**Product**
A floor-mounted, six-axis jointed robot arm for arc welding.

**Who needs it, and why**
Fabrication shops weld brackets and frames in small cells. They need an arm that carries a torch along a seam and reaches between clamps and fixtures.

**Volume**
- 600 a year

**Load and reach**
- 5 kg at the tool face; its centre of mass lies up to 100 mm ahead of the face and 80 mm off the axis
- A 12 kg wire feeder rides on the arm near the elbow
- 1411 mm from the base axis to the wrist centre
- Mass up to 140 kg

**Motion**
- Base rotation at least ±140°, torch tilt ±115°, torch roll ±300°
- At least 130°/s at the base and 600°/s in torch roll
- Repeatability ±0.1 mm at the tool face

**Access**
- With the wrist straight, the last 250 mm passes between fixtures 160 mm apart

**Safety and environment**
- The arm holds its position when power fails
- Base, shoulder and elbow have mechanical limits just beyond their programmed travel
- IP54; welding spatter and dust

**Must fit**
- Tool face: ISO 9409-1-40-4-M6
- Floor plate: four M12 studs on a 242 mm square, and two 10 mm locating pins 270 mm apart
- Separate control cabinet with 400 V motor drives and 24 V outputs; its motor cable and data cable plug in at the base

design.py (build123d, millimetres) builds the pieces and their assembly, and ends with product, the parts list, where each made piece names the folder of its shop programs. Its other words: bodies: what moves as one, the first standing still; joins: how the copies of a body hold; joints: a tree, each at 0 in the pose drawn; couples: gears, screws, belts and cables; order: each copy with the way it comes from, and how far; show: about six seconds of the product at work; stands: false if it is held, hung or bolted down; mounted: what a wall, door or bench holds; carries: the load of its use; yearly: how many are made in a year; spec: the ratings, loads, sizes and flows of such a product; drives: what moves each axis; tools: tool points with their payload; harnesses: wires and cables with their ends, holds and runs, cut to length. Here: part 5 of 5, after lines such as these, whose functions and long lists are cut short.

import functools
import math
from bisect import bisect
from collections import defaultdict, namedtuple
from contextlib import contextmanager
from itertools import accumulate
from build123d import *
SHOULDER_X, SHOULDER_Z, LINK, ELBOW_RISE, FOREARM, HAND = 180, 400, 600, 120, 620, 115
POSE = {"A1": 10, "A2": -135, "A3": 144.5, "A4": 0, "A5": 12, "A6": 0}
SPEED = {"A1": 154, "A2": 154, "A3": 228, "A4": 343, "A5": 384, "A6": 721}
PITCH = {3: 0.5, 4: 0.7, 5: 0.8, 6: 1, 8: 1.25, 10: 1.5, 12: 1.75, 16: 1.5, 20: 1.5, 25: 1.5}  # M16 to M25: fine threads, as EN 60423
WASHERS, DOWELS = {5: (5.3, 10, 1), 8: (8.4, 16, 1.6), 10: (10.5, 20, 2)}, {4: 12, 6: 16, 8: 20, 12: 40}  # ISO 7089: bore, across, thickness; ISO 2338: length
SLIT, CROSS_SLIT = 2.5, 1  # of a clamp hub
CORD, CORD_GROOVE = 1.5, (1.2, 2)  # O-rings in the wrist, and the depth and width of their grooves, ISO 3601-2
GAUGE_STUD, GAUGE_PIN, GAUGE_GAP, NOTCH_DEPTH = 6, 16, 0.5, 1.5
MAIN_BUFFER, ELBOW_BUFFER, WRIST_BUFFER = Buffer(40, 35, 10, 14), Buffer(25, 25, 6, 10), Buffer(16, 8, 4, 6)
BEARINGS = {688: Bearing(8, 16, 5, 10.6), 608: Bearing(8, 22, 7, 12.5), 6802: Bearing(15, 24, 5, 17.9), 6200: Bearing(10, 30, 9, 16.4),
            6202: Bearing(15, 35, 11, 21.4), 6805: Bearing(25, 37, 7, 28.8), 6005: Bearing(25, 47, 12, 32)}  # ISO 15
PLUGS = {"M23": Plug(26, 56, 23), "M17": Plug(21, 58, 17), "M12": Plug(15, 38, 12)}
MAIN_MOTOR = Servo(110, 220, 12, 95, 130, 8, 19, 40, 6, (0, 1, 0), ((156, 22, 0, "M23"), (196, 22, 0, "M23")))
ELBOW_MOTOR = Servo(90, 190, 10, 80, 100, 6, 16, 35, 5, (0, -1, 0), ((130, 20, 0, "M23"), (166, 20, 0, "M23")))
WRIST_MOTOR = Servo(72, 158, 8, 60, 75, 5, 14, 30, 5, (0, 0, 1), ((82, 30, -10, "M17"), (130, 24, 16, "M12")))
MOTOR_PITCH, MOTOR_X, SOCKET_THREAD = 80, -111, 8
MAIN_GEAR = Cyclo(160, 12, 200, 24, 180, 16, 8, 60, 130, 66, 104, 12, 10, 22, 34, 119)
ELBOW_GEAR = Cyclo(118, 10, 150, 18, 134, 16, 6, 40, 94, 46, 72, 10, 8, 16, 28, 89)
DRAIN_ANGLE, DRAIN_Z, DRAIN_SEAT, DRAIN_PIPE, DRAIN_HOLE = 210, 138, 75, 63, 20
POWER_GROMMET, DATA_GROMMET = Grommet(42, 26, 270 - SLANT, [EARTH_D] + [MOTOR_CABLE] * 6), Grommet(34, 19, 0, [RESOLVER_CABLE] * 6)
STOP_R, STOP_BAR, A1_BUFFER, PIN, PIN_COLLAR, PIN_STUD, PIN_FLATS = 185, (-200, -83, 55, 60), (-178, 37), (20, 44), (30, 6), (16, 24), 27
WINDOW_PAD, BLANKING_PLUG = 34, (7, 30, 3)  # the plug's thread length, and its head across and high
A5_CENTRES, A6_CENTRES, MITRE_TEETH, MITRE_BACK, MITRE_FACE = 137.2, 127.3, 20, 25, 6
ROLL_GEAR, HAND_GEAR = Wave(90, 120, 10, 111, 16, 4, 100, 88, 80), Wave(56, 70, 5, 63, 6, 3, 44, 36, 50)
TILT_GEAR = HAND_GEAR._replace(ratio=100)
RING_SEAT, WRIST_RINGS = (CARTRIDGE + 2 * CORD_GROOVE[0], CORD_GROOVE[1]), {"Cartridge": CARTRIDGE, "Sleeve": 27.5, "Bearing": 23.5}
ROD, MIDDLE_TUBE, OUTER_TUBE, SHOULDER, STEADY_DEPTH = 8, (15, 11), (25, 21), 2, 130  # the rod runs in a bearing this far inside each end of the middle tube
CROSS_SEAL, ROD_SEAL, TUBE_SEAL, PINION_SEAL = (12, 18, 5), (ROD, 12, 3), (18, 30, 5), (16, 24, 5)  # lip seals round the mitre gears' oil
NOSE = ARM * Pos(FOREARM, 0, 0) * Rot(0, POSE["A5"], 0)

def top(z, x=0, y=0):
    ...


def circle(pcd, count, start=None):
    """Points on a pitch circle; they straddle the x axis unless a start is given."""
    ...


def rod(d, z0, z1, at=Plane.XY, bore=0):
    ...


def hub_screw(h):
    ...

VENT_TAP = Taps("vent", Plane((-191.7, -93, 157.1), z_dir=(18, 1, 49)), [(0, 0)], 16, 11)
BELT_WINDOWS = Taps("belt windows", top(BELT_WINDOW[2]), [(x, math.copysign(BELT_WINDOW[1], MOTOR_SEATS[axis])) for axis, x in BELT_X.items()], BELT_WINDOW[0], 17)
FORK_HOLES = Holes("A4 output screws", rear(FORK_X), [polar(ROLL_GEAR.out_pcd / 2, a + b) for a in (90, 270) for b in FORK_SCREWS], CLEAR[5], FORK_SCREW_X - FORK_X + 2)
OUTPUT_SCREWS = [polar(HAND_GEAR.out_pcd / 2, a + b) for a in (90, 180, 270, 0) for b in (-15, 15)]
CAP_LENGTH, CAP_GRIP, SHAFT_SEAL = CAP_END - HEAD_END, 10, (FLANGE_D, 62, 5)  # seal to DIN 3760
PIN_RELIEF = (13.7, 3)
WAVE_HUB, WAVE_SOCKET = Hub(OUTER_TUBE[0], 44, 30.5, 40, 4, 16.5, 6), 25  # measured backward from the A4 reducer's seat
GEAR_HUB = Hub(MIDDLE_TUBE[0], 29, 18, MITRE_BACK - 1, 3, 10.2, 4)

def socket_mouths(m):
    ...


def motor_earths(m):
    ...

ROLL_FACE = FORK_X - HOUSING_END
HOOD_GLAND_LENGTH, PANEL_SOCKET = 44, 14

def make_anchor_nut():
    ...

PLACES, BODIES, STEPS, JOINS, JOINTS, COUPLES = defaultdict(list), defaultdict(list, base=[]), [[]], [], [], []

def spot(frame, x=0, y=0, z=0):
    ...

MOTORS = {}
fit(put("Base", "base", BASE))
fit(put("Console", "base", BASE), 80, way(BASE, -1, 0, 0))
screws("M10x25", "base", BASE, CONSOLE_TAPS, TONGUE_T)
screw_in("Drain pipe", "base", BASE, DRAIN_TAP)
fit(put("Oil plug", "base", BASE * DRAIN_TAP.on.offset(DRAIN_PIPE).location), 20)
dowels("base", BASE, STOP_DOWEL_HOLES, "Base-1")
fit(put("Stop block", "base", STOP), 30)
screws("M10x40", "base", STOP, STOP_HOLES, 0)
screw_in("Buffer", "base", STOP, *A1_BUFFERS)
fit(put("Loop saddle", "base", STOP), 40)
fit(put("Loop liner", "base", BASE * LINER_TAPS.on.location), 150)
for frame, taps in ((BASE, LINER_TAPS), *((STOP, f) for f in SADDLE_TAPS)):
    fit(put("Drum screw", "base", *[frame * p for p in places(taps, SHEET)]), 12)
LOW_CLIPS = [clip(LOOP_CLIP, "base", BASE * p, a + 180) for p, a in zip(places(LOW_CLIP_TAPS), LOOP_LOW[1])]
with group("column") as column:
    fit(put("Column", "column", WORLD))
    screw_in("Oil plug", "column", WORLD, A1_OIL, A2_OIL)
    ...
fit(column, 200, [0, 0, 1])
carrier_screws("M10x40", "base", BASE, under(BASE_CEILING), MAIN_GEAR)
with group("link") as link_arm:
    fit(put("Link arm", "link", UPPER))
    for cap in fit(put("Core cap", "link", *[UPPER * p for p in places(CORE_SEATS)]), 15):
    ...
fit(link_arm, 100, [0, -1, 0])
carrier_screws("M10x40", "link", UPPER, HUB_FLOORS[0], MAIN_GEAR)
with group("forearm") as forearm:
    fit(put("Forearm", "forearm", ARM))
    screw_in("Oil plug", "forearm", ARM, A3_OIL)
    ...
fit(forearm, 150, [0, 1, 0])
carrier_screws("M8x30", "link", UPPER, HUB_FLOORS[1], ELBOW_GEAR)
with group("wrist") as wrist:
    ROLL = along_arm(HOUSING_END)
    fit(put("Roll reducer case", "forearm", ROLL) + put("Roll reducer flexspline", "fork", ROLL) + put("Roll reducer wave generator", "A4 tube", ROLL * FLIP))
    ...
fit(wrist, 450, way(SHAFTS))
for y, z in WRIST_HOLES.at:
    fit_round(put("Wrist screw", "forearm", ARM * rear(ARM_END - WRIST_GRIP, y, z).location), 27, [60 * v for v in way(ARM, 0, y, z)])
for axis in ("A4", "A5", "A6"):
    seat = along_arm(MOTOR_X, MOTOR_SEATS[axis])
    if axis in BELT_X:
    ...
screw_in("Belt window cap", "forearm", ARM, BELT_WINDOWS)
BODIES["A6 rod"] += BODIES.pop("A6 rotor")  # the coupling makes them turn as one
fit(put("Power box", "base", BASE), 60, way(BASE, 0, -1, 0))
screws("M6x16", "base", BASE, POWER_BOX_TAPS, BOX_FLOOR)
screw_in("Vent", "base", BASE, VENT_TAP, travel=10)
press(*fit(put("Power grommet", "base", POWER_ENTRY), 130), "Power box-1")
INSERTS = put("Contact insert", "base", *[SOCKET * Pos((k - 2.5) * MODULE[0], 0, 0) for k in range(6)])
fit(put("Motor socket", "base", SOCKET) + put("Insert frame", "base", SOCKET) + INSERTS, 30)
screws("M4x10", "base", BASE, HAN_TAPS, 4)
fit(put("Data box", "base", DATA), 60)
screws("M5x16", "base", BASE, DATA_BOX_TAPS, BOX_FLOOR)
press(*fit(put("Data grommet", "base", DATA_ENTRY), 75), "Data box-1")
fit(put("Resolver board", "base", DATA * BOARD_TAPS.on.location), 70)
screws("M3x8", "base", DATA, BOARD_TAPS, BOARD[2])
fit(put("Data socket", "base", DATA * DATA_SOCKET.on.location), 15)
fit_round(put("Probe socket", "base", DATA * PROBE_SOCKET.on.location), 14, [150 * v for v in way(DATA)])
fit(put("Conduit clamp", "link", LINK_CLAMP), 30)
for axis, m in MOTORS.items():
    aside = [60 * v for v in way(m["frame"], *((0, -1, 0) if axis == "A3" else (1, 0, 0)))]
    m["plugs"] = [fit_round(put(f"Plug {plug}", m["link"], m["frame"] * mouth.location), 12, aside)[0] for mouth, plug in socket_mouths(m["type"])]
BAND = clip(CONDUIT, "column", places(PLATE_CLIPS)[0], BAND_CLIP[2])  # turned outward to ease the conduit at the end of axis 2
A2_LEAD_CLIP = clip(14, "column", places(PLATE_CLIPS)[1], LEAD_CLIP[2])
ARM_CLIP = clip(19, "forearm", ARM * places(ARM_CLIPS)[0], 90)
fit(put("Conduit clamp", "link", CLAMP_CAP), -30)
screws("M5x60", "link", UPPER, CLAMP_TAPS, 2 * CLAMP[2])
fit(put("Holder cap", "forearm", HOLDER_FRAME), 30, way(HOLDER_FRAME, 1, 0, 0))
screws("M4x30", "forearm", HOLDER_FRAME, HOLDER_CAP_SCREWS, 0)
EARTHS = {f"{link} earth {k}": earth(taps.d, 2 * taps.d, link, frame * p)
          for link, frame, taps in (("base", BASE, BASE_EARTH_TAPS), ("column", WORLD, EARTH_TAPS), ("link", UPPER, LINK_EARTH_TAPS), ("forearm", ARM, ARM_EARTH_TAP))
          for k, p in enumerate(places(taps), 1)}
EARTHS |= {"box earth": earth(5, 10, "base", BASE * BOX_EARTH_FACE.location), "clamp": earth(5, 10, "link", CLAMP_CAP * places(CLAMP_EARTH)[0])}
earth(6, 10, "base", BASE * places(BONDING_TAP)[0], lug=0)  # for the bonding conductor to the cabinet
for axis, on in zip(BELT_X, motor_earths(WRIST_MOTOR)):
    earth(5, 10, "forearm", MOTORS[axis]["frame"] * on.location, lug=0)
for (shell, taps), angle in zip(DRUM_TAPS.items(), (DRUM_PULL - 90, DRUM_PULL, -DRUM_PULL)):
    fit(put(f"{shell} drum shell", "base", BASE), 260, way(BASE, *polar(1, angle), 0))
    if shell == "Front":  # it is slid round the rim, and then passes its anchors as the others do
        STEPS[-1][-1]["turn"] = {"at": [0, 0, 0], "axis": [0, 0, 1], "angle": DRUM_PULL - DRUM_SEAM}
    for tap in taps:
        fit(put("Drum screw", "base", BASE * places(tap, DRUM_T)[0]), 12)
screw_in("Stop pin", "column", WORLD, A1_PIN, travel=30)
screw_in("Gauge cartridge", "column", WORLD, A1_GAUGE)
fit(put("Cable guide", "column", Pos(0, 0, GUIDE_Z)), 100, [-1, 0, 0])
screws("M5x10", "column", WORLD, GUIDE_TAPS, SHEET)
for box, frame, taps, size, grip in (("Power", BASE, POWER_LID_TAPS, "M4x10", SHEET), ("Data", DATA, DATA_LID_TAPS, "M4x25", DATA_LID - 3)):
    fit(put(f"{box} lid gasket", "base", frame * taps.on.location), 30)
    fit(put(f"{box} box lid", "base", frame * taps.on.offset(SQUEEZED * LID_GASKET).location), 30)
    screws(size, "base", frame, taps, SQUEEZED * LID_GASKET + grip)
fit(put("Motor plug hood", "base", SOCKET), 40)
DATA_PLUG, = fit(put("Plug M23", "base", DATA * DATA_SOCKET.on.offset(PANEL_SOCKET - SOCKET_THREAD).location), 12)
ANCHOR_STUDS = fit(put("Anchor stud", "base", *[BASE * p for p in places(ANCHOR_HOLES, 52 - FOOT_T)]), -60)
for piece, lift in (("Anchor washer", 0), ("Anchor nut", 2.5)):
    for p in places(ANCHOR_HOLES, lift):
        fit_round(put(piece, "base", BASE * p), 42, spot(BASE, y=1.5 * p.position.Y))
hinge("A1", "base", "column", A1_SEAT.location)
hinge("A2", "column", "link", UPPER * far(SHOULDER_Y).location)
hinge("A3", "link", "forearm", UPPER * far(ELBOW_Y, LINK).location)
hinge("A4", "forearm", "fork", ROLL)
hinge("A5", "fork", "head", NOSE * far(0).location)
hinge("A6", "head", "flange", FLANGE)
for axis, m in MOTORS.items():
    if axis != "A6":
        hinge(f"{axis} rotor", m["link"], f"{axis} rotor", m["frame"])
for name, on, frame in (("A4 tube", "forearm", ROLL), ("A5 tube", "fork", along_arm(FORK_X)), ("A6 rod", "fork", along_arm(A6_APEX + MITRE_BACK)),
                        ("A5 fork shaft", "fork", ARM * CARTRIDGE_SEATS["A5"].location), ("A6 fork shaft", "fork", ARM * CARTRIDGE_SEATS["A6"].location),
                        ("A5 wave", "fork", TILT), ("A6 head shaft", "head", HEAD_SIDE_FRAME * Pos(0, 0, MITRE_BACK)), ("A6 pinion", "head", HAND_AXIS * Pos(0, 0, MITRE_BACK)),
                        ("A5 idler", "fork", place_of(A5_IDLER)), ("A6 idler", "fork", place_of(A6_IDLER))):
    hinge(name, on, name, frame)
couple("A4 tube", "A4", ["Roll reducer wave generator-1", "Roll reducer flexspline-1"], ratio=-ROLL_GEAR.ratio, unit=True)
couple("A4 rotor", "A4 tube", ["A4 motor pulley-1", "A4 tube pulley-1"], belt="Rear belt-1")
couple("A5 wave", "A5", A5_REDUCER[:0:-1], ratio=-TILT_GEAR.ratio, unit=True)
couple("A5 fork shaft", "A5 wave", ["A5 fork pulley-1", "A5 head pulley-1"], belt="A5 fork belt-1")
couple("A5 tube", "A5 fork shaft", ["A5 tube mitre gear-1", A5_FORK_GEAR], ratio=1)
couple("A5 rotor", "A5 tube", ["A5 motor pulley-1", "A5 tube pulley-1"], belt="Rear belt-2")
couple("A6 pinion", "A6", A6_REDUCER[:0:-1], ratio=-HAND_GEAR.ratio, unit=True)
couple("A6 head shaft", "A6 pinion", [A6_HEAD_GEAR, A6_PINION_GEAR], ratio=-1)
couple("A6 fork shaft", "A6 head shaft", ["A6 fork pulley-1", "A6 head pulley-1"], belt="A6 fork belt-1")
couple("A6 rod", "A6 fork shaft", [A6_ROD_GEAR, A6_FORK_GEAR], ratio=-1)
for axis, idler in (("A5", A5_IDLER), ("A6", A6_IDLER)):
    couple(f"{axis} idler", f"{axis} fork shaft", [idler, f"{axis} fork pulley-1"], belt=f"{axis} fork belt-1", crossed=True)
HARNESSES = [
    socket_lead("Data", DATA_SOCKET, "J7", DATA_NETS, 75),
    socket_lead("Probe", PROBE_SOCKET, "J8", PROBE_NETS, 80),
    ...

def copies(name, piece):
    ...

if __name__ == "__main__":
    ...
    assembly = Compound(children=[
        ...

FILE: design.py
        *copies("Anchor washer", rod(24, 0, 2.5, bore=13)),  # Anchor washer
        *copies("Anchor nut", make_anchor_nut()),  # Anchor nut
    ])

ORANGE, BLACK, STEEL, ALUMINIUM = "#f0552d paint", "#1b1b1e paint", "steel", "aluminium"
PAINTED_OVER = ("M10x40", "M8x40", "M8x30", "M8x25", "M6x30", "M5x20", "M4x20", "M3x16")
CAST, BAR = "aluminium A356", "aluminium 6061-T6"  # the foundry heat treats its castings to T6


def made(material, finish, *names, **more):
    return {name: {"folder": name.lower().replace(" ", "_"), "material": material, "finish": finish, **more} for name in names}


def thread(male, d, on, start, end, pitch=None):
    return {"male": male, "d": d, "pitch": pitch or PITCH[d], "from": spot(on.location, z=start), "to": spot(on.location, z=end)}


def bought(name, finish, grams, *threads, **more):
    return {"bought": name, "finish": finish, "grams": round(grams, None if grams > 1 else 2), **({"threads": list(threads)} if threads else {}), **more}


def motor_pieces(kind, m, name, grams):
    threads = [thread(True, PLUGS[plug].thread, mouth, 0, SOCKET_THREAD, 1) for mouth, plug in socket_mouths(m)]
    threads += [thread(False, 5, on, 0, -10) for on in motor_earths(m) if m is WRIST_MOTOR]
    shares = (("stator", "copper", 0.25), ("rotor", STEEL, 0.19), ("brake", "blackened steel", 0.11), ("resolver", "brass", 0.02), ("bearing", STEEL, 0.01))
    shares += (("case screw", "zinc steel", 0.0001),) * (m is WRIST_MOTOR)
    seal = {} if m is WRIST_MOTOR else {f"{kind} motor shaft seal": bought(name, "brown rubber", 5, material="rubber FKM")}
    return {f"{kind} motor case": bought(name, BLACK, 0.41 * grams, *threads), **seal, **{f"{kind} motor {part}": bought(name, finish, share * grams) for part, finish, share in shares}}


def cyclo_pieces(kind, g, name, grams):
    threads = [thread(False, g.out_screw, top(g.face, *p), 0, -1.7 * g.out_screw) for p in circle(g.out_pcd, g.out_screws)]
    shares = (("case", ORANGE, 0.36), ("crankshaft", STEEL, 0.05), ("disc", STEEL, 0.13), ("bearing", STEEL, 0.02))
    return {f"{kind} reducer carrier": bought(name, STEEL, 0.285 * grams, *threads), f"{kind} reducer shaft seal": bought(name, "brown rubber", 0.005 * grams, material="rubber FKM"),
            **{f"{kind} reducer {part}": bought(name, finish, share * grams) for part, finish, share in shares}}


def hub_thread(h):
    return thread(False, h.screw, hub_screw(h), -h.seat - SLIT / 2, -h.seat - math.sqrt(h.d ** 2 / 4 - h.offset ** 2))


def mitre_piece(module, bore, grams, *threads):
    return bought(f"mitre gear m{module} z{MITRE_TEETH}, bore {bore} H7{', clamp hub' * len(threads)}, teeth hardened and lapped", STEEL, grams, *threads)


def flat_reducer_pieces(kind, g, rated, peak):
    name = f"flat strain wave reducer size 17, {g.ratio}:1, {rated} Nm rated, {peak} Nm peak, sealed, with crossed-roller bearing and input shaft"
    return {f"{kind} reducer case": bought(name, STEEL, 200), f"{kind} reducer wave generator": bought(name, STEEL, 70),
            f"{kind} reducer flexspline": bought(name, STEEL, 135, *[thread(False, 4, top(0, *p), 0, 8) for p in OUTPUT_SCREWS])}


TILT_TORQUE, HAND_TORQUE = (16, 37), (11, 23)
ROLL_UNIT = "hollow-shaft strain wave reducer size 20, 80:1, 44 Nm, sealed, with crossed-roller bearing and clamp hub"
COUPLING = "backlash-free jaw coupling size 14, clamp hubs 14 with keyway and 8, 12 Nm"
CONNECTOR = "heavy-duty connector set size 24 B, modular, six inserts of 6 contacts 16 A 500 V in a frame with leading earth contacts, with locking lever"
product = {
    "name": "Six-axis industrial robot arm, 5 kg, 1411 mm reach",
    "yearly": 600,
    "pieces": {
        **made(CAST, ORANGE, "Base", "Column", "Link arm", "Forearm", "Fork", "Head", "Wrist cover"),
        **made("ductile iron", BLACK, "Console"),
        **made("steel C45", ORANGE, "Stop block"),
        **made(CAST, BLACK, "Power box", "Data box", "Data box lid"),
        **made(BAR, ORANGE, "Wrist housing", "Head cap"),
        **made(BAR, BLACK, "Conduit clamp", "Conduit holder", "Holder cap", "Gauge holder", "A4 motor bracket", "A5 motor bracket"),
        **made(BAR, ALUMINIUM, "Bearing cartridge", "Bearing spacer", "Pinion sleeve", "Idler eccentric", *[name for name in PLACES if name.endswith("pulley")]),
        **made("steel C45", STEEL, "Tool flange", "Trunnion", "Pinion shaft", "A4 tube", "A5 tube", "A6 rod", "Cross shaft"),
        **made("steel DC01", BLACK, "Front drum shell", "Left drum shell", "Right drum shell", "Cable guide", "Power box lid"),
        **made("alloy steel 42CrMo4", "zinc steel", "Stop pin", threads=[thread(True, PIN_STUD[0], top(0), -PIN_RELIEF[1], -PIN_STUD[1])]),
        **made("rubber NBR", "black rubber", "Cover gasket", "Power lid gasket", "Data lid gasket"),
        **made("stainless steel 304", STEEL, "Cartridge shim", "Pinion shim", "Rod shim"),
        **made("acetal (POM)", "black plastic", "Loop liner", "Loop saddle"),
        **made("FR4", "green", "Resolver board"),
        **motor_pieces("Main", MAIN_MOTOR, "AC servo motor 110 frame, 400 V 1.6 kW 5 Nm 4 A, with FKM shaft seal, resolver, thermistor for thermal protection and 24 V 8 Nm brake", 8600),
        **motor_pieces("Elbow", ELBOW_MOTOR, "AC servo motor 90 frame, 400 V 0.85 kW 2.4 Nm 2.2 A, with FKM shaft seal, resolver, thermistor for thermal protection and 24 V 4 Nm brake", 5000),
        **motor_pieces("Wrist", WRIST_MOTOR, "AC servo motor 72 frame, slotted flange, 400 V 0.5 kW 0.8 Nm 1.4 A, with resolver, thermistor for thermal protection and 24 V 1.3 Nm brake", 2700),
        **cyclo_pieces("Main", MAIN_GEAR, "cycloidal reducer 119:1, 600 Nm, sealed, with angular-contact main bearings", 11000),
        **cyclo_pieces("Elbow", ELBOW_GEAR, "cycloidal reducer 89:1, 200 Nm, sealed, with angular-contact main bearings", 4500),
        "Roll reducer case": bought(ROLL_UNIT, ORANGE, 750),
        "Roll reducer flexspline": bought(ROLL_UNIT, ORANGE, 700, *[thread(False, 5, top(ROLL_FACE, *p), 0, -11) for p in FORK_HOLES.at]),
        "Roll reducer wave generator": bought(ROLL_UNIT, STEEL, 300, hub_thread(WAVE_HUB)),
        **flat_reducer_pieces("Tilt", TILT_GEAR, *TILT_TORQUE),
        **flat_reducer_pieces("Hand", HAND_GEAR, *HAND_TORQUE),
        "A6 mitre gear": mitre_piece(1.25, ROD, 26),
        "A5 mitre gear": mitre_piece(1.5, ROD, 36),
        "A5 tube mitre gear": mitre_piece(1.5, MIDDLE_TUBE[0], 40, hub_thread(GEAR_HUB)),
        **{name: bought(f"timing belt HTD {length}-5M-9", "black rubber", length / 30, material="rubber") for name, length in (("Rear belt", 280), ("A5 fork belt", 380), ("A6 fork belt", 350))},
        "Coupling motor hub": bought(COUPLING, ALUMINIUM, 22),
        "Coupling rod hub": bought(COUPLING, ALUMINIUM, 25),
        "Coupling spider": bought(COUPLING, "red plastic", 6),
        **{f"Bearing {number} {ring} ring": {"bought": f"BEARING {number}"} for number in BEARINGS for ring in ("inner", "outer")},
        **{f"Bearing 6810 {ring} ring": bought("ball bearing 61810-2RS, 50 x 65 x 7", STEEL, 26) for ring in ("inner", "outer")},
        **{f"Bearing MR128 {ring} ring": bought("ball bearing MR128-2Z, 8 x 12 x 3.5", STEEL, 0.5) for ring in ("inner", "outer")},
        **{f"Washer M{d}": {"bought": f"ISO7089 M{d}", "finish": "zinc steel" if d == WRIST_MOTOR.screw else ORANGE} for d in WASHERS},
        **{f"Dowel {d}": {"bought": f"ISO2338 {d}x{length}"} for d, length in DOWELS.items()},
        **{name: {"bought": "ISO4762 " + name.split()[1], "finish": ORANGE if name.split()[1] in PAINTED_OVER else "zinc steel"} for name in PLACES if name.startswith("Screw")},
        **{name: {"bought": f"ORING {name.split()[1]}x2"} for name in PLACES if name.startswith("O-ring")},
        **{name: bought(f"rubber-lined cable clip DIN 3016, {name.split()[2]} mm", "zinc steel", int(name.split()[2]) * 0.6) for name in PLACES if name.startswith("Cable clip")},
        **{f"Plug {size}": bought(f"{size} round cable plug", "nickel", p.d ** 2 / 7, thread(False, p.thread, top(0), 0, SOCKET_THREAD + 1, 1)) for size, p in PLUGS.items()},
        **{f"Earth lock washer M{d}": bought(f"serrated lock washer DIN 6798 A, M{d}", "zinc steel", 0.4) for d in (5, 6)},
        "Set screw": {"bought": "ISO4026 M4x5"},
        "Wrist screw": {"bought": "ISO4762 M5x25", "finish": ORANGE},
        "Drum screw": {"bought": "ISO7380 M5x10", "finish": "blackened steel"},
        "Tube shim": bought("shim ring DIN 988 15 x 21 x 0.5", STEEL, 0.7),
        "Coiled pin": bought("coiled pin ISO 8750 3 x 16", "blackened steel", 0.5),
        **{f"{name} O-ring": {"bought": f"ORING {bore}x{CORD}"} for name, bore in WRIST_RINGS.items()},
        "Anchor stud": {"bought": "ROD M12x50"},
        "Anchor washer": {"bought": "ISO7089 M12"},
        "Anchor nut": {"bought": "ISO4032 M12"},
        **{name: bought("rotary shaft seal {} x {} x {}, FKM".format(*size), "black rubber", grams, material="rubber FKM")
           for name, size, grams in (("Shaft seal", SHAFT_SEAL, 9), ("Tube seal", TUBE_SEAL, 4), ("Cross shaft seal", CROSS_SEAL, 2), ("Rod seal", ROD_SEAL, 0.4), ("Pinion seal", PINION_SEAL, 3))},
        "Drain pipe": bought(f"oil drain extension M10, {DRAIN_PIPE} long, thread coated with sealant", "zinc steel", 80, thread(True, 10, top(0), 0, -12), thread(False, 10, top(DRAIN_PIPE), 0, -11)),
        "Vent": bought("membrane vent M16 x 1.5 with sealing ring, IP67", "nickel", 22, thread(True, VENT_TAP.d, top(0), 0, -7)),
        "Oil plug": bought("screw plug M10 with sealing ring", ORANGE, 8, thread(True, 10, top(0), 0, -8)),
        "Core cap": bought("sealing cap 40 mm", "#f0552d plastic", 6, material="TPE"),
        "Belt window cap": bought("blanking plug M25 x 1.5 with sealing ring, IP68", ORANGE, 6, thread(True, BELT_WINDOWS.d, top(0), 0, -BLANKING_PLUG[0]), material="PA6-GF30"),
        "Lifting eye": bought("eye bolt DIN 580 M10", ORANGE, 110, thread(True, 10, top(0), 0, -17)),
        **{name: bought(f"multi-hole EMC cable grommet, conductive, IP65, for a {g.hole} mm hole and {len(g.cables)} cables", "black rubber", g.hole / 2, material="rubber EPDM")
           for name, g in (("Power grommet", POWER_GROMMET), ("Data grommet", DATA_GROMMET))},
        **{name: bought(f"cellular polyurethane buffer {b.d} x {b.height}, M{b.thread}", "#f0552d plastic" if name == "Buffer" else "white plastic", grams, thread(True, b.thread, top(0), 0, -b.stud))
           for name, b, grams in (("Buffer", MAIN_BUFFER, 55), ("Shoulder buffer", MAIN_BUFFER, 55), ("Elbow buffer", ELBOW_BUFFER, 18), ("Wrist buffer", WRIST_BUFFER, 3))},
        "Gauge cartridge": bought("zeroing gauge cartridge M8 with cap", "blackened steel", 18, thread(True, 8, top(0), 0, -GAUGE_STUD)),
        "Motor socket": bought(CONNECTOR, "grey paint", 190),
        "Insert frame": bought(CONNECTOR, "zinc steel", 70),
        "Contact insert": bought(CONNECTOR, "light grey plastic", 15),
        "Motor plug hood": bought(CONNECTOR, "grey paint", 420),
        "Data socket": bought("M23 panel socket, 6 pins, M20 thread", "nickel", 45, thread(True, 20, top(0), 0, -8), thread(True, 23, top(0), 4, PANEL_SOCKET, 1)),
        "Probe socket": bought("M12 panel socket, 4 pins, M16 thread, with cap", "nickel", 30, thread(True, 16, top(0), 0, -8)),
    },
    "bodies": dict(BODIES),
    "joins": JOINS,
    "joints": JOINTS,
    "couples": COUPLES,
    "drives": [{"joint": axis, "by": MOTORS[axis]["by"], "rated": rated, "peak": peak, "speed": SPEED[axis], "brake": True, **more} for axis, rated, peak, more in (
        ("A1", 475, 1200, {}), ("A2", 475, 1200, {}), ("A3", 170, 450, {}), ("A4", 44, 96, {}), ("A5", *TILT_TORQUE, {"with": "A4"}), ("A6", *HAND_TORQUE, {"with": "A4"}))],  # the A6 motor turns with A5 as well
    "tools": [{"on": "Tool flange-1", "at": spot(NOSE, HAND), "payload_kg": 5}],
    "carries": [{"on": ["Tool flange-1"], "newtons": 50}, {"on": ["Forearm-1"], "newtons": 120}],  # the torch, and the wire feeder on the forearm's pads
    "harnesses": HARNESSES,
    "order": STEPS[0],
    "show": [{"move": {axis: angle - POSE[axis] for axis, angle in zip(POSE, angles)}, "seconds": seconds} for angles, seconds in (
        ((-45, -85, 90, 0, 40, 0), 1.2), ((-40, -50, 80, 50, 65, -120), 1), ((50, -50, 80, -50, 65, 240), 2), ((70, -95, 45, 90, -70, 0), 1.3), (POSE.values(), 1.3))],
    "stands": False,
    "mounted": ["Base-1", *ANCHOR_STUDS],
    "spec": {"grams": 127000, "ip": 54, "mates": [["Tool flange-1", "PCD 40"]]},
}
